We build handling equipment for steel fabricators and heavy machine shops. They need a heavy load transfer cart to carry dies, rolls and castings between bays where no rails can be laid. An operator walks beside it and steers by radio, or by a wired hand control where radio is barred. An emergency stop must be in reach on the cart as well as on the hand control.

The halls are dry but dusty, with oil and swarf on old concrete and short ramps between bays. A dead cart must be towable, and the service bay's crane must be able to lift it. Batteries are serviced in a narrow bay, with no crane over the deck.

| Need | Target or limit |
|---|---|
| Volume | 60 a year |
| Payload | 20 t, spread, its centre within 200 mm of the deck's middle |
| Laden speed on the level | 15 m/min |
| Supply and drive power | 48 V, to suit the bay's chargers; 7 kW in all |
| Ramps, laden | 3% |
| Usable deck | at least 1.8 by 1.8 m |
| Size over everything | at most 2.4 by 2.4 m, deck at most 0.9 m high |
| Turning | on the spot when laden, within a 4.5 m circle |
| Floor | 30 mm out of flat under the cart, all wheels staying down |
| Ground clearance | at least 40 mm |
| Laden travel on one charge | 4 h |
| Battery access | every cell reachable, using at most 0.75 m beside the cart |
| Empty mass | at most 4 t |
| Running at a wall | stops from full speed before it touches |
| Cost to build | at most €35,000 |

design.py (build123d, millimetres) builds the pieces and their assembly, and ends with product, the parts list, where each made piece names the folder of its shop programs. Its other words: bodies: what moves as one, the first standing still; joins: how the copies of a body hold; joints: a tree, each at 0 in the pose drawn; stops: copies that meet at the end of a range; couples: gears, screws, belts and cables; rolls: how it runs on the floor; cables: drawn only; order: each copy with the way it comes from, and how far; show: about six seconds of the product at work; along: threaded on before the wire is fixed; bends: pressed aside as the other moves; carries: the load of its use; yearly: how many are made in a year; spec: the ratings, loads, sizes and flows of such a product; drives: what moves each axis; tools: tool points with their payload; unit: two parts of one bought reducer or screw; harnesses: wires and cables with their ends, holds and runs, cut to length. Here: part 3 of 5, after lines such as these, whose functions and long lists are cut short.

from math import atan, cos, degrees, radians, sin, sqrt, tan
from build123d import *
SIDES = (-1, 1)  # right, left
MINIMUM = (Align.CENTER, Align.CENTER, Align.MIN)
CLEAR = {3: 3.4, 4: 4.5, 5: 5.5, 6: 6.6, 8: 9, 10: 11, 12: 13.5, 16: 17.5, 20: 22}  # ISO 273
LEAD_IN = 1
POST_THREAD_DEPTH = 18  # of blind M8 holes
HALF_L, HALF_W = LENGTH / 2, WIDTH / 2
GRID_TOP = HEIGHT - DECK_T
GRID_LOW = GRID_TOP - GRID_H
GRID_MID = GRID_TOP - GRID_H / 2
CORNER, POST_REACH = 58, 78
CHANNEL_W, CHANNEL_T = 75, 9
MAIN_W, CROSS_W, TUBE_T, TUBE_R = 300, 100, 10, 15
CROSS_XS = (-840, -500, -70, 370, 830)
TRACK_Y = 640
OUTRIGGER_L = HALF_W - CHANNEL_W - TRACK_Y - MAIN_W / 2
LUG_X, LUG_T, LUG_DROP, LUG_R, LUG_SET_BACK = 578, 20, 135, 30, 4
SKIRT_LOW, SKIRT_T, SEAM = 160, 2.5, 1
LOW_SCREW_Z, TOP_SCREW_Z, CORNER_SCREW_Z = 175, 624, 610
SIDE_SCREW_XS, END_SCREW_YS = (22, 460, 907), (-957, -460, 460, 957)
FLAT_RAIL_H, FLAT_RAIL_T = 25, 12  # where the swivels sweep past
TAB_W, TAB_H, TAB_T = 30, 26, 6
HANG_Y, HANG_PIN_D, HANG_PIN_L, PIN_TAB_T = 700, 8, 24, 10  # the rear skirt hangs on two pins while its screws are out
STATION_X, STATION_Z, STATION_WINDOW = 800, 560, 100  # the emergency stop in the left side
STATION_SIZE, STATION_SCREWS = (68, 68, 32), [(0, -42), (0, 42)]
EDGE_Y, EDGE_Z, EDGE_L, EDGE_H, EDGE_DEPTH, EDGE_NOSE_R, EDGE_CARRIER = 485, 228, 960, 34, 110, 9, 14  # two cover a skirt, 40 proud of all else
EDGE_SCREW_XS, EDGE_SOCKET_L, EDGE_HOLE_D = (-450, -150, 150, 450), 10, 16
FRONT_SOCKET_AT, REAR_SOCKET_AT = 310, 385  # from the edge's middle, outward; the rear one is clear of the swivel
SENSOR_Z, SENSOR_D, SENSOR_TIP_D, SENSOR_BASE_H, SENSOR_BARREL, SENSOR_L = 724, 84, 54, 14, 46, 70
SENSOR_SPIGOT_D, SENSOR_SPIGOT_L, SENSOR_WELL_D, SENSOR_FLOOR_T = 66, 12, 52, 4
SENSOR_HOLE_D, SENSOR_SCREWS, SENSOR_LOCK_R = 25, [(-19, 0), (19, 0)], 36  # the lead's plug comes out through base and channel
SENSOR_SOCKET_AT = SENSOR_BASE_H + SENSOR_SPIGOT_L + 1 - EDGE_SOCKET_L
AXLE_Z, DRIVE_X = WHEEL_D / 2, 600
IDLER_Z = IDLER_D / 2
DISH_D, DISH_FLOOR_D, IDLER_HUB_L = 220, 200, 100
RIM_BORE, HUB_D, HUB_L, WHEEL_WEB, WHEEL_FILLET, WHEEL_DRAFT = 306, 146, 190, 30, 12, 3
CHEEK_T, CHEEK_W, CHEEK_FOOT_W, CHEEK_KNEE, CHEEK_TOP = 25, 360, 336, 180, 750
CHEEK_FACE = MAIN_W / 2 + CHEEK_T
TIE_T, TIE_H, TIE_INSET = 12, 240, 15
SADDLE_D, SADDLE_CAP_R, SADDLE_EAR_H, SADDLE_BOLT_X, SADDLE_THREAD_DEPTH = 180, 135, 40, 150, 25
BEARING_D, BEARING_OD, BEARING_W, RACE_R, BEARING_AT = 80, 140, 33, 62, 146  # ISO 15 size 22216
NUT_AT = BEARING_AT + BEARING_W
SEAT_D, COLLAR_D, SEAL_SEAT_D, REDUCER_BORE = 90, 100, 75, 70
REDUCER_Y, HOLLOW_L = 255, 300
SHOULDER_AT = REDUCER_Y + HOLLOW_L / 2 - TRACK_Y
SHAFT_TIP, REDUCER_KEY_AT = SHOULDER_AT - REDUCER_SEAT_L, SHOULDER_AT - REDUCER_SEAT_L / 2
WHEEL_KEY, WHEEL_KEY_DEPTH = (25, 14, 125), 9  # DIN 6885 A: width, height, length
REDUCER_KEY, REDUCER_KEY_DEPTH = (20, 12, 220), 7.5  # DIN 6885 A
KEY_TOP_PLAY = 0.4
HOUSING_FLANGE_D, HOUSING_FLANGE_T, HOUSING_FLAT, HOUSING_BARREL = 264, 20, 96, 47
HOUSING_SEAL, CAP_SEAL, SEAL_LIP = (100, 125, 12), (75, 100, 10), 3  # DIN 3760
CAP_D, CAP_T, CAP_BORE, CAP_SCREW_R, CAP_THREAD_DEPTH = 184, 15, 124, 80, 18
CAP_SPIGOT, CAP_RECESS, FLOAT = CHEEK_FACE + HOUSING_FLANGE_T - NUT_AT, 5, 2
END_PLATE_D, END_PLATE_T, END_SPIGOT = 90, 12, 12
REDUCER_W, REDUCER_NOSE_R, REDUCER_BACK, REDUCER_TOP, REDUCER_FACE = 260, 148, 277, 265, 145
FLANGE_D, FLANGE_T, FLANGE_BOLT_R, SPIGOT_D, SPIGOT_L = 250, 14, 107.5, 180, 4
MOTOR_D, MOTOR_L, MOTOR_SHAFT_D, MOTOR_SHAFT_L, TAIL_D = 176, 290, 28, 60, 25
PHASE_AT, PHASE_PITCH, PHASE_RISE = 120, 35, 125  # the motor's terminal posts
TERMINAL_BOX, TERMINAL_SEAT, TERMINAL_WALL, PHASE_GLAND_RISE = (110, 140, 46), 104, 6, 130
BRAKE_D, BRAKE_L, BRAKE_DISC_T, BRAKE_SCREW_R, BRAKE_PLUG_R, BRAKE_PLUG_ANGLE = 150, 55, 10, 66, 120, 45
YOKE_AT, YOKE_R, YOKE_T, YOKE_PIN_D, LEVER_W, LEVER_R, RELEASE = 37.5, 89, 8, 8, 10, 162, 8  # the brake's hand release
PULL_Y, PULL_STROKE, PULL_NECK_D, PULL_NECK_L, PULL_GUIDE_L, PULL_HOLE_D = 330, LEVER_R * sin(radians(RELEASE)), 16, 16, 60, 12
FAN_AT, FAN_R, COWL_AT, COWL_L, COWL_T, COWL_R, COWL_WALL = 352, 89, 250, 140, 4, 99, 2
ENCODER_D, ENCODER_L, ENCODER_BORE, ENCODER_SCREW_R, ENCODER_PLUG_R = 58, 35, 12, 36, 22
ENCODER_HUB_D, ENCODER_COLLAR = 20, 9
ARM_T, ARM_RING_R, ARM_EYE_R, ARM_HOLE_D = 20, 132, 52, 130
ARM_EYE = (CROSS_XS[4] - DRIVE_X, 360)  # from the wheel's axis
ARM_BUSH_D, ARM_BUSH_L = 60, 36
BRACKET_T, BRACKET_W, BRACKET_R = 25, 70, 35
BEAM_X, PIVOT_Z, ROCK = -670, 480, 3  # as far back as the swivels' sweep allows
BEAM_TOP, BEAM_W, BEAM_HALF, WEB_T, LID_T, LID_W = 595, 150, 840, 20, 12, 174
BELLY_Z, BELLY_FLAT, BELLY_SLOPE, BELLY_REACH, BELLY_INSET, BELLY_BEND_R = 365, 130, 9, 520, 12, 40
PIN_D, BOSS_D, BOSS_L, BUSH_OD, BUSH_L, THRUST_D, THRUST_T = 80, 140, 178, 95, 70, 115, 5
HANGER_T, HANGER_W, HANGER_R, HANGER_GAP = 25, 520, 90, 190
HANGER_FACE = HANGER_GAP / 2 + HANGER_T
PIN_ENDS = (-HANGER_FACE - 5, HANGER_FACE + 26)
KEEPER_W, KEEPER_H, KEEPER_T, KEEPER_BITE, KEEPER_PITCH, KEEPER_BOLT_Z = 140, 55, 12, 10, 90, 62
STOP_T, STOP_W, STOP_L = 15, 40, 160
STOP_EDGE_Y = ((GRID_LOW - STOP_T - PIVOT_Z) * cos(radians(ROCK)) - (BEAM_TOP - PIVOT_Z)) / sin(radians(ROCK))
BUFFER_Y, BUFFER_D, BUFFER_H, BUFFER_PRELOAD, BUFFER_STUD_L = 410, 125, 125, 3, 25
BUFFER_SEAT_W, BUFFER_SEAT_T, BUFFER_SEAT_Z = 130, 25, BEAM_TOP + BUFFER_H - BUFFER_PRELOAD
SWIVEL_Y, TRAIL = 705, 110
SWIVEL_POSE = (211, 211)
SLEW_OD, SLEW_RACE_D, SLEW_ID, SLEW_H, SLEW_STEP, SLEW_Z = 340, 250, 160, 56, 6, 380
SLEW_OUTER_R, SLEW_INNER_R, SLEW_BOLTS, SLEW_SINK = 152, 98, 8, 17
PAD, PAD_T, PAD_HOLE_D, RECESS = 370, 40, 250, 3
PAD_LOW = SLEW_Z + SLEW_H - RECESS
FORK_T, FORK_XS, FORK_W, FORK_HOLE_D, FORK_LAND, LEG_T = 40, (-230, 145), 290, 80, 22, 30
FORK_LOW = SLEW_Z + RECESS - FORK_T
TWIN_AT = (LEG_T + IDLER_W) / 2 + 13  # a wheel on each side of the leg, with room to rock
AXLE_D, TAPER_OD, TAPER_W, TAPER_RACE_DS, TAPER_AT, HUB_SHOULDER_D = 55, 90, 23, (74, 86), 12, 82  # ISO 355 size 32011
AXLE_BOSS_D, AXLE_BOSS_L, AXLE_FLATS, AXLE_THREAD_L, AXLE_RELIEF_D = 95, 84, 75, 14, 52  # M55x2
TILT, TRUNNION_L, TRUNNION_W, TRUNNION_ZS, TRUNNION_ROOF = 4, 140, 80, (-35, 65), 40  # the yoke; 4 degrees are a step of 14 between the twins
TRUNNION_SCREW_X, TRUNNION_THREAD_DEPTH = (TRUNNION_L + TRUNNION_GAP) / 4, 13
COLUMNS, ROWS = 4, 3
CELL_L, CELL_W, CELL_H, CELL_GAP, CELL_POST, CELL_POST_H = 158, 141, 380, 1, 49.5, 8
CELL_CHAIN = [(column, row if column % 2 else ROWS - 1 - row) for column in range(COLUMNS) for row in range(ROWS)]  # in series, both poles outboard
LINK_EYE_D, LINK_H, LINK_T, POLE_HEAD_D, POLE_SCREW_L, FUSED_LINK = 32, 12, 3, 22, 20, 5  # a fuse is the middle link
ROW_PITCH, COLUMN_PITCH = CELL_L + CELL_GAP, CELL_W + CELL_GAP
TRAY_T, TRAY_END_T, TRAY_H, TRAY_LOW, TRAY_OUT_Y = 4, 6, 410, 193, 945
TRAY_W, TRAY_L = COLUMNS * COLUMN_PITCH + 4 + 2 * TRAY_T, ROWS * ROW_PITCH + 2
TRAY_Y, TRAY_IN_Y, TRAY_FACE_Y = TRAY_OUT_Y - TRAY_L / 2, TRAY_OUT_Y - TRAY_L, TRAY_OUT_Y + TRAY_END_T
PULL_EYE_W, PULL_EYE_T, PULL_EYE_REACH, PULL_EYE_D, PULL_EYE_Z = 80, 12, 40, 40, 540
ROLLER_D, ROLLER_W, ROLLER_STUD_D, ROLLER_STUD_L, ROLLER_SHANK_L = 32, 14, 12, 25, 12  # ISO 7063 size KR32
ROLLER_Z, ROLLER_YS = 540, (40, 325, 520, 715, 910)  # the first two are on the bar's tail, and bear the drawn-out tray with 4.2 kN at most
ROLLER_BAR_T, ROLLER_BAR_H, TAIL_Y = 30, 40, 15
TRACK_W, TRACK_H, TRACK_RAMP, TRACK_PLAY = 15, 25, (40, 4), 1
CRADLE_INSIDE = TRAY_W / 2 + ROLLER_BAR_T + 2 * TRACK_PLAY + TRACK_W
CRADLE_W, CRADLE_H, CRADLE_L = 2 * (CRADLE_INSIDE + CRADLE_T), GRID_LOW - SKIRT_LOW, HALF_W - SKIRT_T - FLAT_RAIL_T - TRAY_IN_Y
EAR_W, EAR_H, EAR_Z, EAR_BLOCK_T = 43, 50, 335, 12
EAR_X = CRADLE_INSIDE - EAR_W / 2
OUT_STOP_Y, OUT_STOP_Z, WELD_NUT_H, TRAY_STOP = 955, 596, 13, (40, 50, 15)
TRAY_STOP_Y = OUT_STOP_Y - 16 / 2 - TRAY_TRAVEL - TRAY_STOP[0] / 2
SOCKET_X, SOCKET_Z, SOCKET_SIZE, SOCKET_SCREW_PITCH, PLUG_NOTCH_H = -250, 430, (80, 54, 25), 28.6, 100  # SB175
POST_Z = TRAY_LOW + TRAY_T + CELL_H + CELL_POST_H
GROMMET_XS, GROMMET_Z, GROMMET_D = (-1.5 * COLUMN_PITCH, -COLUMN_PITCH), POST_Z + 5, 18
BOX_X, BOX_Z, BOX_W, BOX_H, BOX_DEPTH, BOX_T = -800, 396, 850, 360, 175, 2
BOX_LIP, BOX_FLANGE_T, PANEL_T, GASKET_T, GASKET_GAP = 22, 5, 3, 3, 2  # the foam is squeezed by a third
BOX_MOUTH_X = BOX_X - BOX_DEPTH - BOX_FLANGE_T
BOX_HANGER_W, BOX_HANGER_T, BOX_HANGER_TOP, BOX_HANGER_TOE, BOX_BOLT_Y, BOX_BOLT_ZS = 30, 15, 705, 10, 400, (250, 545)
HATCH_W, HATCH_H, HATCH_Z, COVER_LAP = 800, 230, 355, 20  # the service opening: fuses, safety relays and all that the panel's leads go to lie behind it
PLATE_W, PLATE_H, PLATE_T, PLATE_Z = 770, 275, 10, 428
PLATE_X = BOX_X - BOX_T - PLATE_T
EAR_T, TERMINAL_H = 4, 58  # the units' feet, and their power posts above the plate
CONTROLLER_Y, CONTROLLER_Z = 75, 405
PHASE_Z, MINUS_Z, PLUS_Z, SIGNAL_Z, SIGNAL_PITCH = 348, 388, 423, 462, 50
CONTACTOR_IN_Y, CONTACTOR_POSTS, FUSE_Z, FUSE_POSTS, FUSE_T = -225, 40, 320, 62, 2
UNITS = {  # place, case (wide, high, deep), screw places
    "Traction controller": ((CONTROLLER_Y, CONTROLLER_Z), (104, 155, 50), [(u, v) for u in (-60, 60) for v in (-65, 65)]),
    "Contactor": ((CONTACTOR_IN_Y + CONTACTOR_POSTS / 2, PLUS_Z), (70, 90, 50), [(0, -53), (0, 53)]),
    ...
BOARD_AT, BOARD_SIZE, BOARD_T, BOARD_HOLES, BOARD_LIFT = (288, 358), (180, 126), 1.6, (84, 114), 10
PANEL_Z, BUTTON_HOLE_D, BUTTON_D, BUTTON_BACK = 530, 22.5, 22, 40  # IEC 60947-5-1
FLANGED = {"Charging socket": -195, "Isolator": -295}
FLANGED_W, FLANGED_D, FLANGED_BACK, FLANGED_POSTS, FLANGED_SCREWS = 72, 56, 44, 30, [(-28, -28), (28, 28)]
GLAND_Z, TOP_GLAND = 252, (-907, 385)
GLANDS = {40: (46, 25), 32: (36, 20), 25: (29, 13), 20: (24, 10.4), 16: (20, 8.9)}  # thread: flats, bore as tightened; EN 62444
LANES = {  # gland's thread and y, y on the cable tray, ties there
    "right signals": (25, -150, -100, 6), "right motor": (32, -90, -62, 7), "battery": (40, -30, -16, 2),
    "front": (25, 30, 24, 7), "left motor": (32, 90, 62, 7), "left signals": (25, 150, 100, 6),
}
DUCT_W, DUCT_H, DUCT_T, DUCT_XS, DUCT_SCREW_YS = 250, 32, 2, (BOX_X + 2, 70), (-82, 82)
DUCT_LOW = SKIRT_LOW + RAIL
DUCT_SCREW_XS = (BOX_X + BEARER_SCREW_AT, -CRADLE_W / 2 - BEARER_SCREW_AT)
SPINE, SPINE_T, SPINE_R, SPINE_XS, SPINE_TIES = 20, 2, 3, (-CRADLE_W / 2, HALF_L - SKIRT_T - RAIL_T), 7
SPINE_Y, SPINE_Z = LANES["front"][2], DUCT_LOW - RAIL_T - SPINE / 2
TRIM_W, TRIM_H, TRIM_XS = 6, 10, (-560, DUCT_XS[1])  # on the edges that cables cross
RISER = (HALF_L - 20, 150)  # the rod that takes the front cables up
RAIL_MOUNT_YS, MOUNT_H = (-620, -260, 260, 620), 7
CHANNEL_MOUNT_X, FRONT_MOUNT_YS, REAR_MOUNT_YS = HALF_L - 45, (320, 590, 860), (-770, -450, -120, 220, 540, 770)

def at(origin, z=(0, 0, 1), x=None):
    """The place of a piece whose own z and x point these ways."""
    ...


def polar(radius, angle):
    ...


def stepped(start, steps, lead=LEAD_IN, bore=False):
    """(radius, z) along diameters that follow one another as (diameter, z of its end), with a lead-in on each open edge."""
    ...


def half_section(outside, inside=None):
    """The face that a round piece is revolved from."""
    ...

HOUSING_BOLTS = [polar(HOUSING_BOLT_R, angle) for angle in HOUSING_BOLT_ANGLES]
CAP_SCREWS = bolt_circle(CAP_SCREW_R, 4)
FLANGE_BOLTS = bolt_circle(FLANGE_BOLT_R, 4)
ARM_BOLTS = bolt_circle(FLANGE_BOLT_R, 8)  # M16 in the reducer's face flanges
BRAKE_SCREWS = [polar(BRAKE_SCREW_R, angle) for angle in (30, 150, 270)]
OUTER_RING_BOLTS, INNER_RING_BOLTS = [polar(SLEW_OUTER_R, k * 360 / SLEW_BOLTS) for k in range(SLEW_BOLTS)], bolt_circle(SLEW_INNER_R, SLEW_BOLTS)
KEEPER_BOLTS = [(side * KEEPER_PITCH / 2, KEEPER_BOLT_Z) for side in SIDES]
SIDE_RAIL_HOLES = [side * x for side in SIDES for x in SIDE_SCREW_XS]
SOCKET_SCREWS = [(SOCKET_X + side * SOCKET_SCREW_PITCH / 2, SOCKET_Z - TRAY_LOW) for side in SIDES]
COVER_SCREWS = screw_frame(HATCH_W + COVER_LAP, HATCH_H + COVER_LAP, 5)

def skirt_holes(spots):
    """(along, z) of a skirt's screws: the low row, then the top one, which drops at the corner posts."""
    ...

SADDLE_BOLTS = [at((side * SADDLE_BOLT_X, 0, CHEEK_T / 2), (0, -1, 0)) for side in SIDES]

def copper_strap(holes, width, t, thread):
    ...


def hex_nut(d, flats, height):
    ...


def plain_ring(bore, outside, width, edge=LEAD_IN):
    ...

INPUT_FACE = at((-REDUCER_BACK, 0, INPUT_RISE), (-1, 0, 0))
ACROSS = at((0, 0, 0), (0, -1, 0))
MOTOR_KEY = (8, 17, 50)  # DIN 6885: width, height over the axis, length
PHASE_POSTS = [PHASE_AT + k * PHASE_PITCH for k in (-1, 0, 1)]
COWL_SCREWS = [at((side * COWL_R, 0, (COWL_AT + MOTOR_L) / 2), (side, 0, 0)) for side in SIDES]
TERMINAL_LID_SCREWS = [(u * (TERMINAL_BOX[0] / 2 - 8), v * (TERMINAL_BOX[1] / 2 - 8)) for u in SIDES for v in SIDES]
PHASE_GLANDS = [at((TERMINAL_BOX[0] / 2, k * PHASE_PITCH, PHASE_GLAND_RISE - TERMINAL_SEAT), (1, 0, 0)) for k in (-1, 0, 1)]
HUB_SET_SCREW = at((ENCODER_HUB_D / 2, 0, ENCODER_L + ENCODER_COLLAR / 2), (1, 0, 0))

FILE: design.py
def make_brake_magnet():
    with BuildPart() as magnet:
        with Locations((0, 0, 2 * BRAKE_DISC_T)):
            Cylinder(BRAKE_D / 2, BRAKE_L - 2 * BRAKE_DISC_T, align=MINIMUM)
            with PolarLocations(BRAKE_PLUG_R, 1, BRAKE_PLUG_ANGLE):  # the coil's socket, on a stalk through the cowl
                Box(20, 20, BRAKE_L - 2 * BRAKE_DISC_T, align=MINIMUM)
                Box(BRAKE_PLUG_R, LEVER_W, BRAKE_L - 2 * BRAKE_DISC_T, align=(Align.MAX, Align.CENTER, Align.MIN))
            Box(LEVER_W, YOKE_R, YOKE_AT - YOKE_T / 2 - 2 * BRAKE_DISC_T, align=(Align.CENTER, Align.MIN, Align.MIN))  # the release lever's rest
        with Locations(at((0, 0, YOKE_AT), (1, 0, 0))):
            Cylinder(YOKE_PIN_D / 2, 2 * YOKE_R)
        Hole(26)
        with Locations(*BRAKE_SCREWS):
            Cylinder(6, 2 * BRAKE_DISC_T, align=MINIMUM)
            Hole(CLEAR[6] / 2)
    return magnet.part


def make_brake_lever():
    """The hand release's yoke; the two bolts by which it lifts the pressure plate are left out"""
    with BuildPart() as lever:
        with BuildSketch():
            Circle(YOKE_R)
            Rectangle(2 * YOKE_R, YOKE_R, align=(Align.CENTER, Align.MAX), mode=Mode.SUBTRACT)
            Rectangle(LEVER_W, LEVER_R + YOKE_T, align=(Align.CENTER, Align.MIN))
        extrude(amount=YOKE_T / 2, both=True)
        with Locations(at((0, 0, 0), (1, 0, 0))):
            Cylinder(YOKE_PIN_D, 2 * YOKE_R + 2)
            Hole(YOKE_PIN_D / 2 + 0.05)
        Hole(BRAKE_D / 2 + 0.5)
        with Locations((0, LEVER_R)):
            Hole(1.5)
    return lever.part


PULL_ROD_D, PULL_COLLAR, PULL_GRIP = 8, (-40, -36), (16, 80, 40)  # the grip's diameter, length and height


def make_pull_guide():
    rod, room, front = PULL_ROD_D / 2 + 0.05, PULL_ROD_D / 2 + 1.55, PULL_COLLAR[1] + PULL_STROKE
    with BuildPart() as guide:
        add(hex_nut(2 * rod, 22, 8))
        revolve(half_section([(7, -PULL_GUIDE_L), (7, -PULL_NECK_L), (PULL_NECK_D / 2, -PULL_NECK_L), (PULL_NECK_D / 2, 0)],
                             [(3, -PULL_GUIDE_L), (3, PULL_COLLAR[0]), (room, PULL_COLLAR[0]), (room, front), (rod, front), (rod, 0)]))
    return guide.part


def make_pull_handle():
    """A quarter turn locks it in its guide; the lock is left out"""
    rod, (grip_d, grip_l, grip_at) = PULL_ROD_D / 2, PULL_GRIP
    with BuildPart() as handle:
        with Locations(at((0, 0, grip_at), (1, 0, 0))):
            Cylinder(grip_d / 2, grip_l)
        fillet(handle.edges().filter_by(GeomType.CIRCLE), rod)
        revolve(half_section([(rod + 1.5, PULL_COLLAR[0]), (rod + 1.5, PULL_COLLAR[1]), (rod, PULL_COLLAR[1]), (rod, grip_at)]))
    return handle.part


def make_terminal_box():
    """Can be turned on its seat, so that the glands face inboard on both motors."""
    wide, long, high = TERMINAL_BOX
    with BuildPart() as box:
        with BuildSketch():
            RectangleRounded(wide, long, 8)
            Rectangle(31, 3 * PHASE_PITCH + 1, mode=Mode.SUBTRACT)
        extrude(amount=high)
        with BuildSketch(Plane.XY.offset(TERMINAL_WALL)):
            Rectangle(wide - 2 * TERMINAL_WALL, long - 2 * TERMINAL_WALL)
            with Locations(*TERMINAL_LID_SCREWS):
                Circle(TERMINAL_WALL, mode=Mode.SUBTRACT)
        extrude(amount=high, mode=Mode.SUBTRACT)
        with Locations(*[(x, y, high) for x, y in TERMINAL_LID_SCREWS]):
            Hole(5 / 2, 14)  # M5
        with Locations(*PHASE_GLANDS):
            Hole(16 / 2, TERMINAL_WALL)  # M16x1.5
    return box.part


def make_terminal_lid():
    with BuildPart() as lid:
        with BuildSketch():
            RectangleRounded(*TERMINAL_BOX[:2], 8)
        extrude(amount=TERMINAL_WALL)
        fillet(lid.edges().group_by(Axis.Z)[-1], 2)
        with Locations(*TERMINAL_LID_SCREWS):
            Hole(CLEAR[5] / 2)
    return lid.part


def make_motor_fan():
    with BuildPart() as fan:
        revolve(half_section([(FAN_R, 0), (FAN_R, 3), (20, 3), (20, 25)]))
        with PolarLocations(FAN_R - 1, 8):
            Box(FAN_R - 20, 2.5, 25, align=(Align.MAX, Align.CENTER, Align.MIN))
        Hole(TAIL_D / 2 - 0.04)
        Box(MOTOR_KEY[0], TAIL_D / 2 + 3 + KEY_TOP_PLAY, 25, align=(Align.CENTER, Align.MIN, Align.MIN), mode=Mode.SUBTRACT)
    return fan.part


def make_fan_cowl():
    """Reaches over the tips of the ribs, so that the air leaves between them."""
    outside = COWL_R + COWL_WALL
    lever_stop = MOTOR_L + YOKE_AT - COWL_AT + outside * tan(radians(RELEASE)) + YOKE_T / 2 / cos(radians(RELEASE))
    with BuildPart() as cowl:
        Cylinder(outside, COWL_L, align=MINIMUM)
        fillet(cowl.edges().sort_by(Axis.Z)[-1], COWL_T)
        with Locations((0, 0, COWL_L - 2 * COWL_T)):  # the release cable's abutment
            Box(3 * LEVER_W, LEVER_R + LEVER_W, YOKE_T, align=(Align.CENTER, Align.MIN, Align.MAX))
        with Locations((0, LEVER_R)):
            Hole(1.5)
        Cylinder(COWL_R + 0.05, COWL_L - COWL_T, align=MINIMUM, mode=Mode.SUBTRACT)
        Hole(ENCODER_BORE)
        with BuildSketch(Plane.XY.offset(COWL_L)):  # air inlets
            with PolarLocations(71, 24):
                SlotOverall(46, 8)
        extrude(amount=-COWL_T, mode=Mode.SUBTRACT)
        Box(LEVER_W + 1, outside, lever_stop, align=(Align.CENTER, Align.MIN, Align.MIN), mode=Mode.SUBTRACT)
        with PolarLocations(COWL_R, 1, BRAKE_PLUG_ANGLE):
            Box(LEVER_W, LEVER_W + 1, MOTOR_L + BRAKE_L + 1 - COWL_AT, align=MINIMUM, mode=Mode.SUBTRACT)
        with GridLocations(2 * ENCODER_SCREW_R, 0, 2, 1):
            Hole(4 / 2)  # M4
        with Locations(*[Pos(0, 0, -COWL_AT) * screw for screw in COWL_SCREWS]):
            Hole(CLEAR[5] / 2, COWL_T)
    return cowl.part


def make_encoder_body():
    with BuildPart() as encoder:
        Cylinder(ENCODER_D / 2, ENCODER_L, align=MINIMUM)
        with BuildSketch():
            SlotCenterToCenter(2 * ENCODER_SCREW_R, 14)
        extrude(amount=EAR_T)
        with Locations((0, ENCODER_PLUG_R, ENCODER_L)):
            Cylinder(6, 10, align=MINIMUM)  # M12 socket
        Hole(ENCODER_HUB_D / 2 + 0.05)
        with GridLocations(2 * ENCODER_SCREW_R, 0, 2, 1):
            Hole(CLEAR[4] / 2)
    return encoder.part


def make_encoder_hub():
    with BuildPart() as hub:
        add(plain_ring(ENCODER_BORE, ENCODER_HUB_D, ENCODER_L + ENCODER_COLLAR, 0.3))
        with Locations(HUB_SET_SCREW):
            Hole(4 / 2, ENCODER_HUB_D / 2)  # M4
    return hub.part


def make_encoder_set_screw():
    with BuildPart() as grub:  # ISO 4026
        revolve(half_section([(1.25, -4), (2, -3.25), (2, 0)]))
        with BuildSketch():
            RegularPolygon(1, 6, major_radius=False)
        extrude(amount=-2, mode=Mode.SUBTRACT)
    return grub.part


# Bought: battery and electrics

def make_cell():
    with BuildPart() as cell:
        Box(CELL_L, CELL_W, CELL_H, align=MINIMUM)
        chamfer(cell.edges().group_by(Axis.Z)[0], TRAY_T)
        with Locations((0, 0, CELL_H)):
            Cylinder(16, CELL_POST_H - 2, align=MINIMUM)  # valve
            with GridLocations(2 * CELL_POST, 0, 2, 1):
                Cylinder(12, CELL_POST_H, align=MINIMUM)
        with Locations(*[(side * CELL_POST, 0, CELL_H + CELL_POST_H) for side in SIDES]):
            Hole(10 / 2, 22)  # M10
    return cell.part


def cell_link(pitch, fuse=None):
    """A copper rope with two eyes, moulded over all round; the screws' heads seal in its cups."""
    with BuildPart() as link:
        with Locations(at((0, 0, LINK_H / 2), (1, 0, 0))):
            Cylinder(LINK_H / 2 - 0.2, pitch, align=MINIMUM)
        if fuse:
            with Locations((pitch / 2, 0)):
                Box(*fuse, align=MINIMUM)
        with Locations((0, 0, LINK_H), (pitch, 0, LINK_H)):
            Cylinder(LINK_EYE_D / 2, LINK_H, align=(Align.CENTER, Align.CENTER, Align.MAX))
            CounterBoreHole(CLEAR[10] / 2, POLE_HEAD_D / 2 + 0.25, LINK_H - LINK_T)
    return link.part


def make_long_cell_link():
    return cell_link(COLUMN_PITCH)


def make_short_cell_link():
    return cell_link(ROW_PITCH - 2 * CELL_POST)


def make_tray_fuse():
    return cell_link(COLUMN_PITCH, (70, 28, 15))


def make_pole_screw():
    with BuildPart() as bolt:
        revolve(half_section([(4.4, -POLE_SCREW_L), (5, 0.6 - POLE_SCREW_L), (5, 0), (POLE_HEAD_D / 2, 0), (POLE_HEAD_D / 2, 3)]))
        with BuildSketch():
            RegularPolygon(13 / 2, 6, major_radius=False)
        extrude(amount=LINK_H)
    return bolt.part


def make_grommet():
    """Pushed in from outside until its bead springs out."""
    r, face, bore = GROMMET_D / 2, TRAY_END_T / 2, 6.5
    with BuildPart() as grommet:
        revolve(half_section([(r - 0.5, -face - 3), (r + 0.7, -face), (r, -face), (r, face), (r + 3, face), (r + 3, face + 2)], [(bore, -face - 3), (bore, face + 2)]))
    return grommet.part


def make_roller_stud():
    r = ROLLER_STUD_D / 2
    with BuildPart() as stud:
        revolve(half_section([(r - 0.6, -ROLLER_STUD_L), (r, 0.6 - ROLLER_STUD_L), (r, 0), (12, 0), (12, 2), (9, 2), (9, ROLLER_W - 1), (12, ROLLER_W - 1), (12, ROLLER_W + 1)]))
        with BuildSketch(Plane.XY.offset(ROLLER_W + 1)):
            RegularPolygon(3, 6, major_radius=False)
        extrude(amount=-6, mode=Mode.SUBTRACT)
    return stud.part


def make_tray_roller():
    top = ROLLER_W + 0.5
    with BuildPart() as roller:  # with its needles
        revolve(half_section(stepped(0.5, [(ROLLER_D, top)]), [(12.1, 0.5), (12.1, 2.1), (9.03, 2.1), (9.03, top - 1.6), (12.1, top - 1.6), (12.1, top)]))
    return roller.part

def make_battery_socket():
    with BuildPart() as socket:
        Box(*SOCKET_SIZE, align=MINIMUM)
        fillet(socket.edges().filter_by(Axis.X), 3)
        with GridLocations(SOCKET_SCREW_PITCH, 0, 2, 1):
            Hole(CLEAR[6] / 2)
    return socket.part


UNIT_POSTS = {  # M8 power posts: height above the plate, places
    "Traction controller": (TERMINAL_H, [(k * PHASE_PITCH, PHASE_Z - CONTROLLER_Z) for k in (-1, 0, 1)] + [(0, z - CONTROLLER_Z) for z in (MINUS_Z, PLUS_Z)]),
    "Contactor": (TERMINAL_H, [(side * CONTACTOR_POSTS / 2, 0) for side in SIDES]),
    "Fuse holder": (TERMINAL_H - FUSE_T, [(side * FUSE_POSTS / 2, 0) for side in SIDES]),
}


def footed_case(size, screws):
    wide, high, _ = size
    with BuildPart() as case:
        Box(*size, align=MINIMUM)
        chamfer(case.edges().group_by(Axis.Z)[-1], 2)
        with BuildSketch():
            RectangleRounded(max(wide, 2 * screws[-1][0] + 14), max(high, 2 * screws[-1][1] + 14), 3)
        extrude(amount=EAR_T)
        with Locations(*screws):
            Hole(CLEAR[5] / 2)
    return case.part


def unit(name):
    """A case on a foot plate, with its power posts."""
    _, size, screws = UNITS[name]
    with BuildPart() as case:
        add(footed_case(size, screws))
        if name in UNIT_POSTS:
            height, posts = UNIT_POSTS[name]
            with Locations(*[(u, v, height) for u, v in posts]):
                Cylinder(9, height - size[2], align=(Align.CENTER, Align.CENTER, Align.MAX))
                Hole(8 / 2, POST_THREAD_DEPTH)  # M8
    return case.part


def make_main_fuse():
    with BuildPart() as fuse:
        add(copper_strap((-FUSE_POSTS / 2, FUSE_POSTS / 2), 20, FUSE_T, 8))
        Box(34, 22, 9, align=MINIMUM)
    return fuse.part


def stand_off():
    with BuildPart() as post:
        revolve(half_section([(4, 1 - PLATE_T), (4, 0), (15, 0), (15, 12), (11, 20), (11, TERMINAL_H - 20), (15, TERMINAL_H - 12), (15, TERMINAL_H)]))
        with Locations((0, 0, TERMINAL_H)):
            Hole(8 / 2, POST_THREAD_DEPTH)  # M8
    return post.part


def make_board_pillar():
    with BuildPart() as pillar:
        with BuildSketch():
            RegularPolygon(5.5 / 2, 6, major_radius=False)
        extrude(amount=BOARD_LIFT)
        Cylinder(3 / 2, 6, align=(Align.CENTER, Align.CENTER, Align.MAX))
        with Locations((0, 0, BOARD_LIFT)):
            Hole(3 / 2, 7)  # M3
    return pillar.part


def panel_device(head):
    """A 22 mm device whose head has this outline; z points to the operator."""
    with BuildPart() as device:
        revolve(half_section([(BUTTON_D / 2 - 1, -BUTTON_BACK), (BUTTON_D / 2 - 1, -14), (BUTTON_D / 2, -14), (BUTTON_D / 2, 0), *head]))
    return device.part


MUSHROOM = [(15, 0), (15, 12), (10, 12), (10, 22), (20, 24), (20, 32), (14, 37)]


def make_emergency_stop():
    return panel_device(MUSHROOM)


def make_stop_station():
    wide, _, deep = STATION_SIZE
    with BuildPart() as station:
        add(footed_case(STATION_SIZE, STATION_SCREWS))
        revolve(half_section([(r, deep + z) for r, z in MUSHROOM]))
        with Locations(at((-wide / 2, 0, deep / 2), (-1, 0, 0))):
            Cylinder(6, EDGE_SOCKET_L, align=MINIMUM)  # M12 socket
    return station.part


def make_aerial():
    return panel_device([(16, 0), (16, 10), (8, 20), (6, 76), (4, 80)])


def make_sounder_lamp():
    return panel_device([(32, 0), (32, 14), (29, 14), (27, 42), (18, 52)])


def make_voltmeter():
    with BuildPart() as meter:
        add(panel_device([(14, 0), (14, 4)]))
        Box(48, 32, 10, align=MINIMUM)
    return meter.part


def make_green_lamp():
    return panel_device([(14.5, 0), (14.5, 8), (10, 14)])


def make_reset_button():
    return panel_device([(14.5, 0), (14.5, 10), (11, 10), (11, 13)])


def make_key_selector():
    with BuildPart() as selector:
        add(panel_device([(14.5, 0), (14.5, 10), (9, 10), (9, 18)]))
        Box(3, 20, 36, align=MINIMUM)
    return selector.part


def make_pendant_socket():
    return panel_device([(15, 0), (15, 4), (12, 4), (12, 20)])


def flanged_device():
    with BuildPart() as device:
        with BuildSketch():
            RectangleRounded(FLANGED_W, FLANGED_W, 6)
        extrude(amount=EAR_T)
        Cylinder(FLANGED_D / 2, FLANGED_BACK - 6, align=(Align.CENTER, Align.CENTER, Align.MAX))
        with Locations(*[(side * FLANGED_POSTS / 2, 0, -FLANGED_BACK) for side in SIDES]):
            Cylinder(9, 6, align=MINIMUM)
            Hole(8 / 2, POST_THREAD_DEPTH)  # M8
        with Locations(*FLANGED_SCREWS):
            Hole(CLEAR[5] / 2)
    return device.part


def make_isolator():
    with BuildPart() as isolator:
        add(flanged_device())
        Cylinder(26, 14, align=MINIMUM)
        Box(14, 50, 34, align=MINIMUM)
    return isolator.part


def make_charging_socket():
    with BuildPart() as socket:
        add(flanged_device())
        revolve(half_section([(25, 0), (25, 20), (28, 20), (28, 26)]))
    return socket.part


def gland(thread):
    flats, bore = GLANDS[thread]
    with BuildPart() as part:
        add(hex_nut(bore, flats, 5))
        revolve(half_section([(thread / 2, -9), (thread / 2, 8), (flats / 2, 8), (flats / 2, 16), (flats / 2 - 4, 21)]))
        Hole(bore / 2)
    return part.part


def gland_nut(thread):
    return hex_nut(thread, GLANDS[thread][0] + 3, 5)


def make_tie_mount():
    with BuildPart() as mount:
        Box(20, 20, 2, align=MINIMUM)
        Box(10, 12, MOUNT_H, align=MINIMUM)
        with Locations((0, 0, 2)):
            Box(10, 6, 3, align=MINIMUM, mode=Mode.SUBTRACT)
    return mount.part


def make_edge_trim():
    """A steel-cored U that grips the sheet's edge at z = 0."""
    wall, length = (TRIM_W - DUCT_T) / 2, TRIM_XS[1] - TRIM_XS[0]
    with BuildPart() as trim:
        with BuildSketch(Plane.YZ):
            with Locations((0, wall)):
                RectangleRounded(TRIM_W, TRIM_H, wall - 0.5, align=(Align.CENTER, Align.MAX))
            Rectangle(DUCT_T - 0.4, TRIM_H, align=(Align.CENTER, Align.MAX), mode=Mode.SUBTRACT)
        extrude(amount=length)
    return trim.part


def contact_edge(socket_at):
    """A hollow rubber buffer on an aluminium carrier, whose two strips run through it and touch when it is pressed; drawn as one solid"""
    half, nose_at = EDGE_H / 2, EDGE_DEPTH - EDGE_NOSE_R
    lean = degrees(2 * atan((half - EDGE_NOSE_R) / (nose_at - EDGE_CARRIER - SEAM)))  # where the flank runs into the nose
    nose = Vector(0, nose_at) + Vector(*polar(EDGE_NOSE_R, lean))
    with BuildPart() as edge:
        with BuildSketch(Plane.YZ):
            with BuildLine():
                Polyline((0, 0), (half, 0), (half, EDGE_CARRIER - SEAM), (half - SEAM, EDGE_CARRIER), (half, EDGE_CARRIER + SEAM))
                TangentArc((half, EDGE_CARRIER + SEAM), nose, tangent=(0, 1))
                RadiusArc(nose, (0, EDGE_DEPTH), -EDGE_NOSE_R)
                mirror(about=Plane.YZ)
            make_face()
        extrude(amount=EDGE_L / 2, both=True)
        with Locations((socket_at, 0)):
            Cylinder(4, EDGE_SOCKET_L, align=(Align.CENTER, Align.CENTER, Align.MAX))  # M8 socket
        with Locations(*[(x, 0) for x in EDGE_SCREW_XS]):
            Hole(6 / 2, 10)  # M6
    return edge.part


def make_front_contact_edge():
    return contact_edge(FRONT_SOCKET_AT)


def make_rear_contact_edge():
    return contact_edge(REAR_SOCKET_AT)


SENSOR_LOCK = at((0, -SENSOR_LOCK_R, SENSOR_BASE_H + SENSOR_SPIGOT_L / 2), (0, -1, 0))


def make_switch_base():
    with BuildPart() as base:
        revolve(half_section(stepped(0, [(SENSOR_D, SENSOR_BASE_H), (SENSOR_SPIGOT_D, SENSOR_BASE_H + SENSOR_SPIGOT_L)])))
        with Locations((0, 0, SENSOR_BASE_H + SENSOR_SPIGOT_L)):
            CounterBoreHole(SENSOR_HOLE_D / 2, SENSOR_WELL_D / 2, SENSOR_BASE_H + SENSOR_SPIGOT_L - SENSOR_FLOOR_T)
        with Locations(*SENSOR_SCREWS):
            Hole(CLEAR[4] / 2)
        with Locations(SENSOR_LOCK):
            Hole(4 / 2, SENSOR_LOCK_R / 2)  # M4
    return base.part


def make_obstacle_switch():
    """Is plugged in the hand, outside the cart, then pushed on its base and locked by a screw from below."""
    r, back = SENSOR_D / 2, SENSOR_BASE_H
    with BuildPart() as switch:
        revolve(half_section([(r - 1.5 - SEAM, back), (r - 1.5, back + SEAM), (r - 4, SENSOR_BARREL - SEAM), (r - 4 - SEAM, SENSOR_BARREL),
                              (r - 8, SENSOR_BARREL), (r - 8, SENSOR_BARREL + SEAM), (r - 6.5, SENSOR_BARREL + SEAM), (SENSOR_TIP_D / 2, SENSOR_L)]))
        fillet(switch.edges().filter_by(GeomType.CIRCLE).sort_by(Axis.Z)[-1], 4)
        with Locations((0, -10, SENSOR_L), (0, 10, SENSOR_L)):  # the lenses of sender and receiver
            Hole(7, 4)
        Cylinder(SENSOR_SPIGOT_D / 2 + 0.1, SENSOR_SOCKET_AT + EDGE_SOCKET_L, align=MINIMUM, mode=Mode.SUBTRACT)
        with Locations((0, 0, SENSOR_SOCKET_AT)):
            Cylinder(6, EDGE_SOCKET_L, align=MINIMUM)  # M12 socket
        with Locations(SENSOR_LOCK * Pos(0, 0, r - SENSOR_LOCK_R)):
            CounterBoreHole(CLEAR[4] / 2, 4, r - SENSOR_LOCK_R, r - SENSOR_WELL_D / 2)
    return switch.part


# Where each copy stands. Copies of a pair are listed right (y < 0) first.

OVER = Rot(0, 180, 0)
FACES = (OVER, Pos())  # inboard, outboard
WHEELS = [at((DRIVE_X, side * TRACK_Y, AXLE_Z), (0, side, 0)) for side in SIDES]
SADDLES = [wheel * face * Pos(0, 0, CHEEK_FACE) for wheel in WHEELS for face in FACES]
HOUSINGS = [saddle * Rot(0, 0, turn) for saddle, turn in zip(SADDLES, (180, 0, 180, 0))]  # the inner ones have their bolts below
REDUCERS = [Pos(DRIVE_X, side * REDUCER_Y, AXLE_Z) for side in SIDES]
MOTORS = [reducer * INPUT_FACE for reducer in REDUCERS]
PIVOT = at((BEAM_X, 0, PIVOT_Z), (1, 0, 0))
SWIVELS = [Pos(BEAM_X, side * SWIVEL_Y) * Rot(0, 0, angle) for side, angle in zip(SIDES, SWIVEL_POSE)]
TRUNNIONS = [swivel * Pos(-TRAIL, 0, IDLER_Z) for swivel in SWIVELS]
AXLES = [trunnion * ACROSS for trunnion in TRUNNIONS]
IDLERS = [axle * face * Pos(0, 0, TWIN_AT) for axle in AXLES for face in FACES]
TERMINAL_BOXES = [motor * at((0, TERMINAL_SEAT, PHASE_AT), (0, 1, 0), (side, 0, 0)) for motor, side in zip(MOTORS, SIDES)]
PULLS = [at((-HALF_L, side * PULL_Y, GRID_MID), (-1, 0, 0)) for side in SIDES]
ROLLER_BARS = [at((end * (TRAY_W + ROLLER_BAR_T) / 2, side * TAIL_Y, ROLLER_Z), (end, 0, 0), (0, side, 0)) for side in SIDES for end in SIDES]
ROLLERS = [bar * Pos(y - TAIL_Y, 0, ROLLER_BAR_T / 2) for bar in ROLLER_BARS for y in ROLLER_YS]
OUT_STOPS = [at((-CRADLE_W / 2, side * OUT_STOP_Y, OUT_STOP_Z), (-1, 0, 0)) for side in SIDES]
STATION = at((STATION_X, HALF_W - CHANNEL_W + TAB_T, STATION_Z), (0, 1, 0))
ARM_Y = REDUCER_Y - REDUCER_FACE - ARM_T / 2
EYE_X, EYE_Z = DRIVE_X + ARM_EYE[0], AXLE_Z + ARM_EYE[1]
TERMINAL_X, PANEL_X = PLATE_X - TERMINAL_H, BOX_MOUTH_X - GASKET_GAP - PANEL_T
EDGES = [at((end * HALF_L, side * EDGE_Y, EDGE_Z), (end, 0, 0), (0, side, 0)) for end in SIDES for side in SIDES]
SIDE_SKIRTS = [at((0, side * (HALF_W - SKIRT_T / 2) + end * SKIRT_T / 2, SKIRT_LOW), (0, -end, 0)) for side in SIDES for end in SIDES]
PIN_TABS = [at((SKIRT_T + PIN_TAB_T - HALF_L, side * HANG_Y, TOP_SCREW_Z), (-1, 0, 0)) for side in SIDES]
SWITCHES = [at((end * HALF_L, 0, SENSOR_Z), (end, 0, 0)) for end in SIDES]
ROOF_GLAND = Pos(*TOP_GLAND, BOX_Z + BOX_H / 2)


def lengthwise(x, y, z, t):
    """An upright plate that runs along the cart, with y at the middle of its thickness."""
    return at((x, y + t / 2, z), (0, -1, 0))


def crosswise(x, y, z, t, side=1):
    """An upright plate that runs across the cart, with x at the middle of its thickness."""
    return at((x - side * t / 2, y, z), (side, 0, 0))


def rearward(x, y, z):
    return at((x, y, z), (-1, 0, 0))


def skirt_screws():
    """On the skirts' outer face: the sides first, then rear and front."""
    return ([at((x, side * HALF_W, z), (0, side, 0)) for side in SIDES for x, z in skirt_holes(SIDE_RAIL_HOLES)]
            + [at((end * HALF_L, y, z), (end, 0, 0)) for end in SIDES for y, z in skirt_holes(END_SCREW_YS)])


def tracks():
    """One carries the rollers on each wall of a cradle, and one above holds them down."""
    levels = {0: ROLLER_Z - ROLLER_D / 2, 180: ROLLER_Z + ROLLER_D / 2 + TRACK_PLAY}
    return [crosswise(end * (CRADLE_INSIDE - TRACK_W / 2), side * (TRAY_IN_Y + CRADLE_L / 2), z, TRACK_W) * Rot(0, 0, turn)
            for side in SIDES for end in SIDES for turn, z in levels.items()]


def cell_centre(side, column, row):
    return (column - (COLUMNS - 1) / 2) * COLUMN_PITCH, side * (TRAY_Y + (row - (ROWS - 1) / 2) * ROW_PITCH)


def cell_posts(side):
    """A tray's posts from its minus to its plus."""
    posts = []
    for column, row in CELL_CHAIN:
        (x, y), onward = cell_centre(side, column, row), side if column % 2 else -side
        posts += [Vector(x, y - onward * CELL_POST, POST_Z), Vector(x, y + onward * CELL_POST, POST_Z)]
    return posts


def cell_links(long=False, fused=False):
    pairs = [pair for side in SIDES for k, pair in enumerate(zip(cell_posts(side)[1::2], cell_posts(side)[2::2])) if (k == FUSED_LINK) == fused]
    return [at(a, x=tuple(b - a)) for a, b in pairs if (abs(a.X - b.X) > 1) == long]


def back_glands(thread):
    return [at((BOX_X, y, GLAND_Z), (1, 0, 0)) for size, y, *_ in LANES.values() if size == thread]


def behind(places, t):
    """The other face of the sheet that these places stand on."""
    return [place * Pos(0, 0, -t) * OVER for place in places]


HATCH_SCREWS = [rearward(PANEL_X, 0, HATCH_Z) * Pos(u, v) for u, v in COVER_SCREWS]
DEVICE_SCREWS = [rearward(PANEL_X, y, PANEL_Z) * Pos(u, v) for y in FLANGED.values() for u, v in FLANGED_SCREWS]

PLACES = {
    "Deck plate": [Pos(0, 0, GRID_TOP)],
    "Main beam": [Pos(0, side * TRACK_Y, GRID_MID) for side in SIDES],
    "Cross beam": [at((x, 0, GRID_MID), x=(0, 1, 0)) for x in CROSS_XS],
    "Outrigger": [at((x, side * (TRACK_Y + (MAIN_W + OUTRIGGER_L) / 2), GRID_MID), x=(0, 1, 0)) for side in SIDES for x in CROSS_XS],
    "Side channel": [at((0, side * HALF_W, GRID_MID), (0, -side, 0)) for side in SIDES],
    "Rear channel": [at((-HALF_L, 0, GRID_MID), (1, 0, 0))],
    "Front channel": [at((HALF_L, 0, GRID_MID), (-1, 0, 0))],
    "Corner post": [at((end * (HALF_L - CORNER / 2), side * (HALF_W - CORNER / 2), (GRID_TOP + SKIRT_LOW) / 2), (-end, -side, 0), (-side, end, 0)) for side in SIDES for end in SIDES],
    "Lifting lug": [crosswise(end * LUG_X, side * (HALF_W - LUG_SET_BACK), GRID_LOW, LUG_T, side) for side in SIDES for end in SIDES],
    "Pedestal cheek": [saddle * Pos(0, 0, -CHEEK_T) for saddle in SADDLES],
    "Pedestal tie": [crosswise(DRIVE_X + end * ((CHEEK_W - TIE_T) / 2 - TIE_INSET), side * TRACK_Y, GRID_LOW - TIE_H / 2, TIE_T) for side in SIDES for end in SIDES],
    "Pivot hanger": [PIVOT * face * Pos(0, 0, HANGER_GAP / 2) for face in FACES],
    "Stop block": [Pos(BEAM_X, side * (STOP_EDGE_Y - STOP_W / 2), GRID_LOW - STOP_T) for side in SIDES],
    "Buffer seat": [Pos(BEAM_X, side * BUFFER_Y, BUFFER_SEAT_Z) for side in SIDES],
    "Torque bracket": [lengthwise(EYE_X, side * (ARM_Y - (ARM_BUSH_L + BRACKET_T) / 2), EYE_Z, BRACKET_T) for side in SIDES],
    "Battery cradle": [at((0, side * TRAY_IN_Y, SKIRT_LOW), x=(side, 0, 0)) for side in SIDES],
    "Tray track": tracks(),
    "Cradle block": [lengthwise(end * EAR_X, side * (TRAY_OUT_Y - EAR_BLOCK_T / 2), EAR_Z, EAR_BLOCK_T) for side in SIDES for end in SIDES],
    "Weld nut": OUT_STOPS,
    "Side rail": [at((0, side * (HALF_W - SKIRT_T - FLAT_RAIL_T / 2), SKIRT_LOW + FLAT_RAIL_H / 2), (0, side, 0)) for side in SIDES],
    "Rear rail": [rearward(SKIRT_T + FLAT_RAIL_T / 2 - HALF_L, 0, SKIRT_LOW + FLAT_RAIL_H / 2)],
    "Front rail": [at((HALF_L - SKIRT_T, 0, DUCT_LOW), (-1, 0, 0), (0, 1, 0))],
    "Skirt tab": [screw * Pos(0, 0, -SKIRT_T - TAB_T) for screw in skirt_screws() if screw.position.Z > DUCT_LOW],
    "Pin tab": PIN_TABS,
    "Hanging pin": PIN_TABS,
    "Station bracket": [STATION * Pos(0, 0, -TAB_T)],
    "Box hanger": [lengthwise(BOX_X, side * BOX_BOLT_Y, 0, BOX_HANGER_T) for side in SIDES],
    "Tray bearer": [at((BOX_X, 0, DUCT_LOW), (1, 0, 0), (0, -1, 0))],
    "Middle bearer": [at((-CRADLE_W / 2, 0, DUCT_LOW), (-1, 0, 0), (0, 1, 0))],
    "Cable spine": [Pos(SPINE_XS[0], SPINE_Y, SPINE_Z)],
    "Cable riser": [Pos(*RISER, DUCT_LOW)],

    "Drive shaft": WHEELS,
    "Wheel key": [wheel * Pos(SEAT_D / 2 - WHEEL_KEY_DEPTH) for wheel in WHEELS],
    "Drive wheel core": WHEELS,
    "Drive tread": WHEELS,
    "Shaft sleeve": [wheel * Pos(0, 0, HUB_L / 2) for wheel in WHEELS],
    "Bearing housing": HOUSINGS,
    "Housing seal": [housing * Pos(0, 0, SEAL_LIP - HOUSING_BARREL) for housing in HOUSINGS],
    "Locating ring": [housing * Pos(0, 0, BEARING_AT - CHEEK_FACE - FLOAT) for housing in HOUSINGS[1::2]],
    "Drive bearing inner": [housing * Pos(0, 0, BEARING_AT - CHEEK_FACE) for housing in HOUSINGS],
    "Drive bearing outer": [housing * Pos(0, 0, BEARING_AT - CHEEK_FACE) for housing in HOUSINGS],
    "Shaft locknut": [housing * Pos(0, 0, NUT_AT - CHEEK_FACE) for housing in HOUSINGS],
    "Seal cap": [housing * Pos(0, 0, HOUSING_FLANGE_T) for housing in HOUSINGS[::2]],
    "Cap seal": [housing * Pos(0, 0, HOUSING_FLANGE_T + CAP_T - SEAL_LIP) * OVER for housing in HOUSINGS[::2]],
    "Blind cap": [housing * Pos(0, 0, HOUSING_FLANGE_T) for housing in HOUSINGS[1::2]],
    "Cap screw": [housing * Pos(x, y, HOUSING_FLANGE_T + CAP_T) for housing in HOUSINGS for x, y in CAP_SCREWS],
    "Housing bolt": [housing * Pos(x, y, HOUSING_FLANGE_T) for housing in HOUSINGS for x, y in HOUSING_BOLTS],
    "Saddle cap": [housing * Pos(0, 0, -CHEEK_T) for housing in HOUSINGS[::2]],
    "Saddle bolt": [saddle * Pos(0, -SADDLE_EAR_H, -CHEEK_T) * bolt for saddle in SADDLES[::2] for bolt in SADDLE_BOLTS],
    "Reducer key": [wheel * Pos(REDUCER_BORE / 2 - REDUCER_KEY_DEPTH, 0, REDUCER_KEY_AT) for wheel in WHEELS],
    "Reducer housing": REDUCERS,
    "Reducer output": [wheel * Pos(0, 0, REDUCER_Y - TRACK_Y) for wheel in WHEELS],
    "Reducer input": MOTORS,
    "Motor stator": MOTORS,
    "Motor rotor": MOTORS,
    "Motor bolt": [motor * Pos(x, y, FLANGE_T) for motor in MOTORS for x, y in FLANGE_BOLTS],
    "Phase bolt": [motor * at((0, PHASE_RISE, z), (0, 1, 0)) for motor in MOTORS for z in PHASE_POSTS],
    "Terminal box": TERMINAL_BOXES,
    "Phase gland": [box * gland for box in TERMINAL_BOXES for gland in PHASE_GLANDS],
    "Terminal lid": [box * Pos(0, 0, TERMINAL_BOX[2]) for box in TERMINAL_BOXES],
    "Terminal lid screw": [box * Pos(x, y, TERMINAL_BOX[2] + TERMINAL_WALL) for box in TERMINAL_BOXES for x, y in TERMINAL_LID_SCREWS],
    "Brake disc": [motor * Pos(0, 0, MOTOR_L) for motor in MOTORS],
    "Brake pressure plate": [motor * Pos(0, 0, MOTOR_L) for motor in MOTORS],
    "Brake magnet": [motor * Pos(0, 0, MOTOR_L) for motor in MOTORS],
    "Brake lever": [motor * Pos(0, 0, MOTOR_L + YOKE_AT) for motor in MOTORS],
    "Pull guide": PULLS,
    "Pull handle": PULLS,
    "Brake screw": [motor * Pos(x, y, MOTOR_L + BRAKE_L) for motor in MOTORS for x, y in BRAKE_SCREWS],
    "Motor fan": [motor * Pos(0, 0, FAN_AT) for motor in MOTORS],
    "Fan cowl": [motor * Pos(0, 0, COWL_AT) for motor in MOTORS],
    "Cowl screw": [motor * screw * Pos(0, 0, COWL_WALL) for motor in MOTORS for screw in COWL_SCREWS],
    "Encoder body": [motor * Pos(0, 0, COWL_AT + COWL_L) for motor in MOTORS],
    "Encoder hub": [motor * Pos(0, 0, COWL_AT + COWL_L) for motor in MOTORS],
    "Encoder set screw": [motor * Pos(0, 0, COWL_AT + COWL_L) * HUB_SET_SCREW for motor in MOTORS],
    "Encoder screw": [motor * Pos(side * ENCODER_SCREW_R, 0, COWL_AT + COWL_L + EAR_T) for motor in MOTORS for side in SIDES],
    "Shaft end plate": [wheel * Pos(0, 0, SHOULDER_AT - HOLLOW_L) * OVER for wheel in WHEELS],
    "Shaft end bolt": [wheel * Pos(0, 0, SHOULDER_AT - HOLLOW_L - END_PLATE_T) * OVER for wheel in WHEELS],
    "Torque arm": [lengthwise(DRIVE_X, side * ARM_Y, AXLE_Z, ARM_T) for side in SIDES],
    "Torque bush": [at((EYE_X, side * ARM_Y, EYE_Z), (0, -side, 0)) for side in SIDES],
    "Arm bolt": [at((DRIVE_X + x, side * (ARM_Y - ARM_T / 2), AXLE_Z + z), (0, -side, 0)) for side in SIDES for x, z in ARM_BOLTS],
    "Bush bolt": [at((EYE_X, side * (ARM_Y + ARM_BUSH_L / 2), EYE_Z), (0, side, 0)) for side in SIDES],

    "Beam web": [PIVOT * face * Pos(0, 0, BEAM_W / 2 - WEB_T) for face in FACES],
    "Beam belly plate": [at((BEAM_X, 0, BELLY_Z + BELLY_INSET), x=(0, 1, 0))],
    "Pivot boss": [PIVOT * Pos(0, 0, -BOSS_L / 2)],
    "Swivel pad": [Pos(BEAM_X, side * SWIVEL_Y, PAD_LOW + PAD_T) * OVER for side in SIDES],
    "Beam top plate": [Pos(BEAM_X, 0, BEAM_TOP - LID_T)],
    "Pivot bush": [PIVOT * face * Pos(0, 0, BOSS_L / 2) for face in FACES],
    "Rock buffer": [Pos(BEAM_X, side * BUFFER_Y, BUFFER_SEAT_Z) * OVER for side in SIDES],
    "Pivot pin": [PIVOT],
    "Grease nipple": [PIVOT * Pos(0, 0, PIN_ENDS[1])],
    "Keeper plate": [PIVOT * Pos(0, 0, HANGER_FACE)],
    "Keeper bolt": [PIVOT * Pos(x, y, HANGER_FACE + KEEPER_T) for x, y in KEEPER_BOLTS],
    "Slewing outer ring": [Pos(BEAM_X, side * SWIVEL_Y, SLEW_Z) for side in SIDES],
    "Outer ring bolt": [Pos(BEAM_X + x, side * SWIVEL_Y + y, PAD_LOW + PAD_T) for side in SIDES for x, y in OUTER_RING_BOLTS],
    "Slewing inner ring": [swivel * Pos(0, 0, SLEW_Z) for swivel in SWIVELS],
    "Inner ring screw": [swivel * Pos(x, y, SLEW_Z + SLEW_H - SLEW_STEP - SLEW_SINK) for swivel in SWIVELS for x, y in INNER_RING_BOLTS],
    "Fork plate": [swivel * Pos(0, 0, FORK_LOW) for swivel in SWIVELS],
    "Fork leg": [axle * Pos(0, 0, -LEG_T / 2) for axle in AXLES],
    "Trunnion yoke": TRUNNIONS,
    "Trunnion bush": [trunnion * at((end * AXLE_FLATS / 2, 0, 0), (end, 0, 0)) for trunnion in TRUNNIONS for end in SIDES],
    "Trunnion pin": [trunnion * at((0, 0, 0), (1, 0, 0)) for trunnion in TRUNNIONS],

    "Trunnion screw": [trunnion * Pos(-TRUNNION_SCREW_X, 0, TRUNNION_ZS[0]) * OVER for trunnion in TRUNNIONS],
    "Idler axle": AXLES,
    "Idler wheel core": IDLERS,
    "Idler tread": IDLERS,
    "Idler bearing cone": [idler * face * Pos(0, 0, TAPER_AT) for idler in IDLERS for face in FACES],
    "Idler bearing cup": [idler * face * Pos(0, 0, TAPER_AT) for idler in IDLERS for face in FACES],
    "Hub seal": [idler * Pos(0, 0, LEAD_IN - IDLER_HUB_L / 2) for idler in IDLERS],
    "Axle locknut": [idler * Pos(0, 0, TAPER_AT + TAPER_W) for idler in IDLERS],
    "Hub cap": [idler * Pos(0, 0, IDLER_HUB_L / 2) for idler in IDLERS],

    "Battery tray": [Pos(0, side * TRAY_Y, TRAY_LOW) for side in SIDES],
    "Tray front": [lengthwise(0, side * (TRAY_OUT_Y + TRAY_END_T / 2), TRAY_LOW, TRAY_END_T) for side in SIDES],
    "Tray back": [lengthwise(0, side * (TRAY_IN_Y - TRAY_END_T / 2), TRAY_LOW, TRAY_END_T) for side in SIDES],
    "Tray eye": [crosswise(0, side * TRAY_Y + end * (TRAY_L / 2 + TRAY_END_T + PULL_EYE_REACH), PULL_EYE_Z, PULL_EYE_T, end) for side in SIDES for end in SIDES],
    "Roller bar": ROLLER_BARS,
    "Tray stop": [crosswise(-(TRAY_W + ROLLER_BAR_T) / 2, side * TRAY_STOP_Y, ROLLER_Z + ROLLER_BAR_H / 2, TRAY_STOP[2]) for side in SIDES],
    "Roller stud": ROLLERS,
    "Tray roller": ROLLERS,
    "Grommet": [at((x, side * (TRAY_OUT_Y + TRAY_END_T / 2), GROMMET_Z), (0, side, 0)) for side in SIDES for x in GROMMET_XS],
    "Cell": [at((*cell_centre(side, *cell), TRAY_LOW + TRAY_T), x=(0, 1, 0)) for side in SIDES for cell in CELL_CHAIN],
    "Long cell link": cell_links(long=True),
    "Short cell link": cell_links(),
    "Tray fuse": cell_links(long=True, fused=True),
    "Cell bolt": [Pos(post) * Pos(0, 0, LINK_T) for side in SIDES for post in cell_posts(side)[1:-1]],
    "Pole bolt": [Pos(cell_posts(side)[k]) for side in SIDES for k in (0, -1)],
    "Tray lid": [Pos(0, side * TRAY_Y, TRAY_LOW + TRAY_H) for side in SIDES],
    "Battery socket": [at((SOCKET_X, side * TRAY_FACE_Y, SOCKET_Z), (0, side, 0)) for side in SIDES],
    "Socket screw": [at((x, side * (TRAY_FACE_Y + SOCKET_SIZE[2]), TRAY_LOW + z), (0, side, 0)) for side in SIDES for x, z in SOCKET_SCREWS],
    "Tray bolt": [at((end * EAR_X, side * TRAY_FACE_Y, EAR_Z), (0, side, 0)) for side in SIDES for end in SIDES],
    "Out-stop bolt": [stop * Pos(0, 0, WELD_NUT_H) for stop in OUT_STOPS],

    "Cable tray": [at((0, 0, DUCT_LOW), x=(0, -1, 0))],
    "Edge trim": [Pos(TRIM_XS[0], side * (DUCT_W - DUCT_T) / 2, DUCT_LOW + DUCT_H) for side in SIDES],
    "Cable tray screw": [Pos(x, y, DUCT_LOW + DUCT_T) for x in DUCT_SCREW_XS for y in DUCT_SCREW_YS],
    "Rail tie mount": [Pos(RISER[0], y, DUCT_LOW) for y in RAIL_MOUNT_YS],
    "Front tie mount": [Pos(CHANNEL_MOUNT_X, y, GRID_LOW) * OVER for y in FRONT_MOUNT_YS],
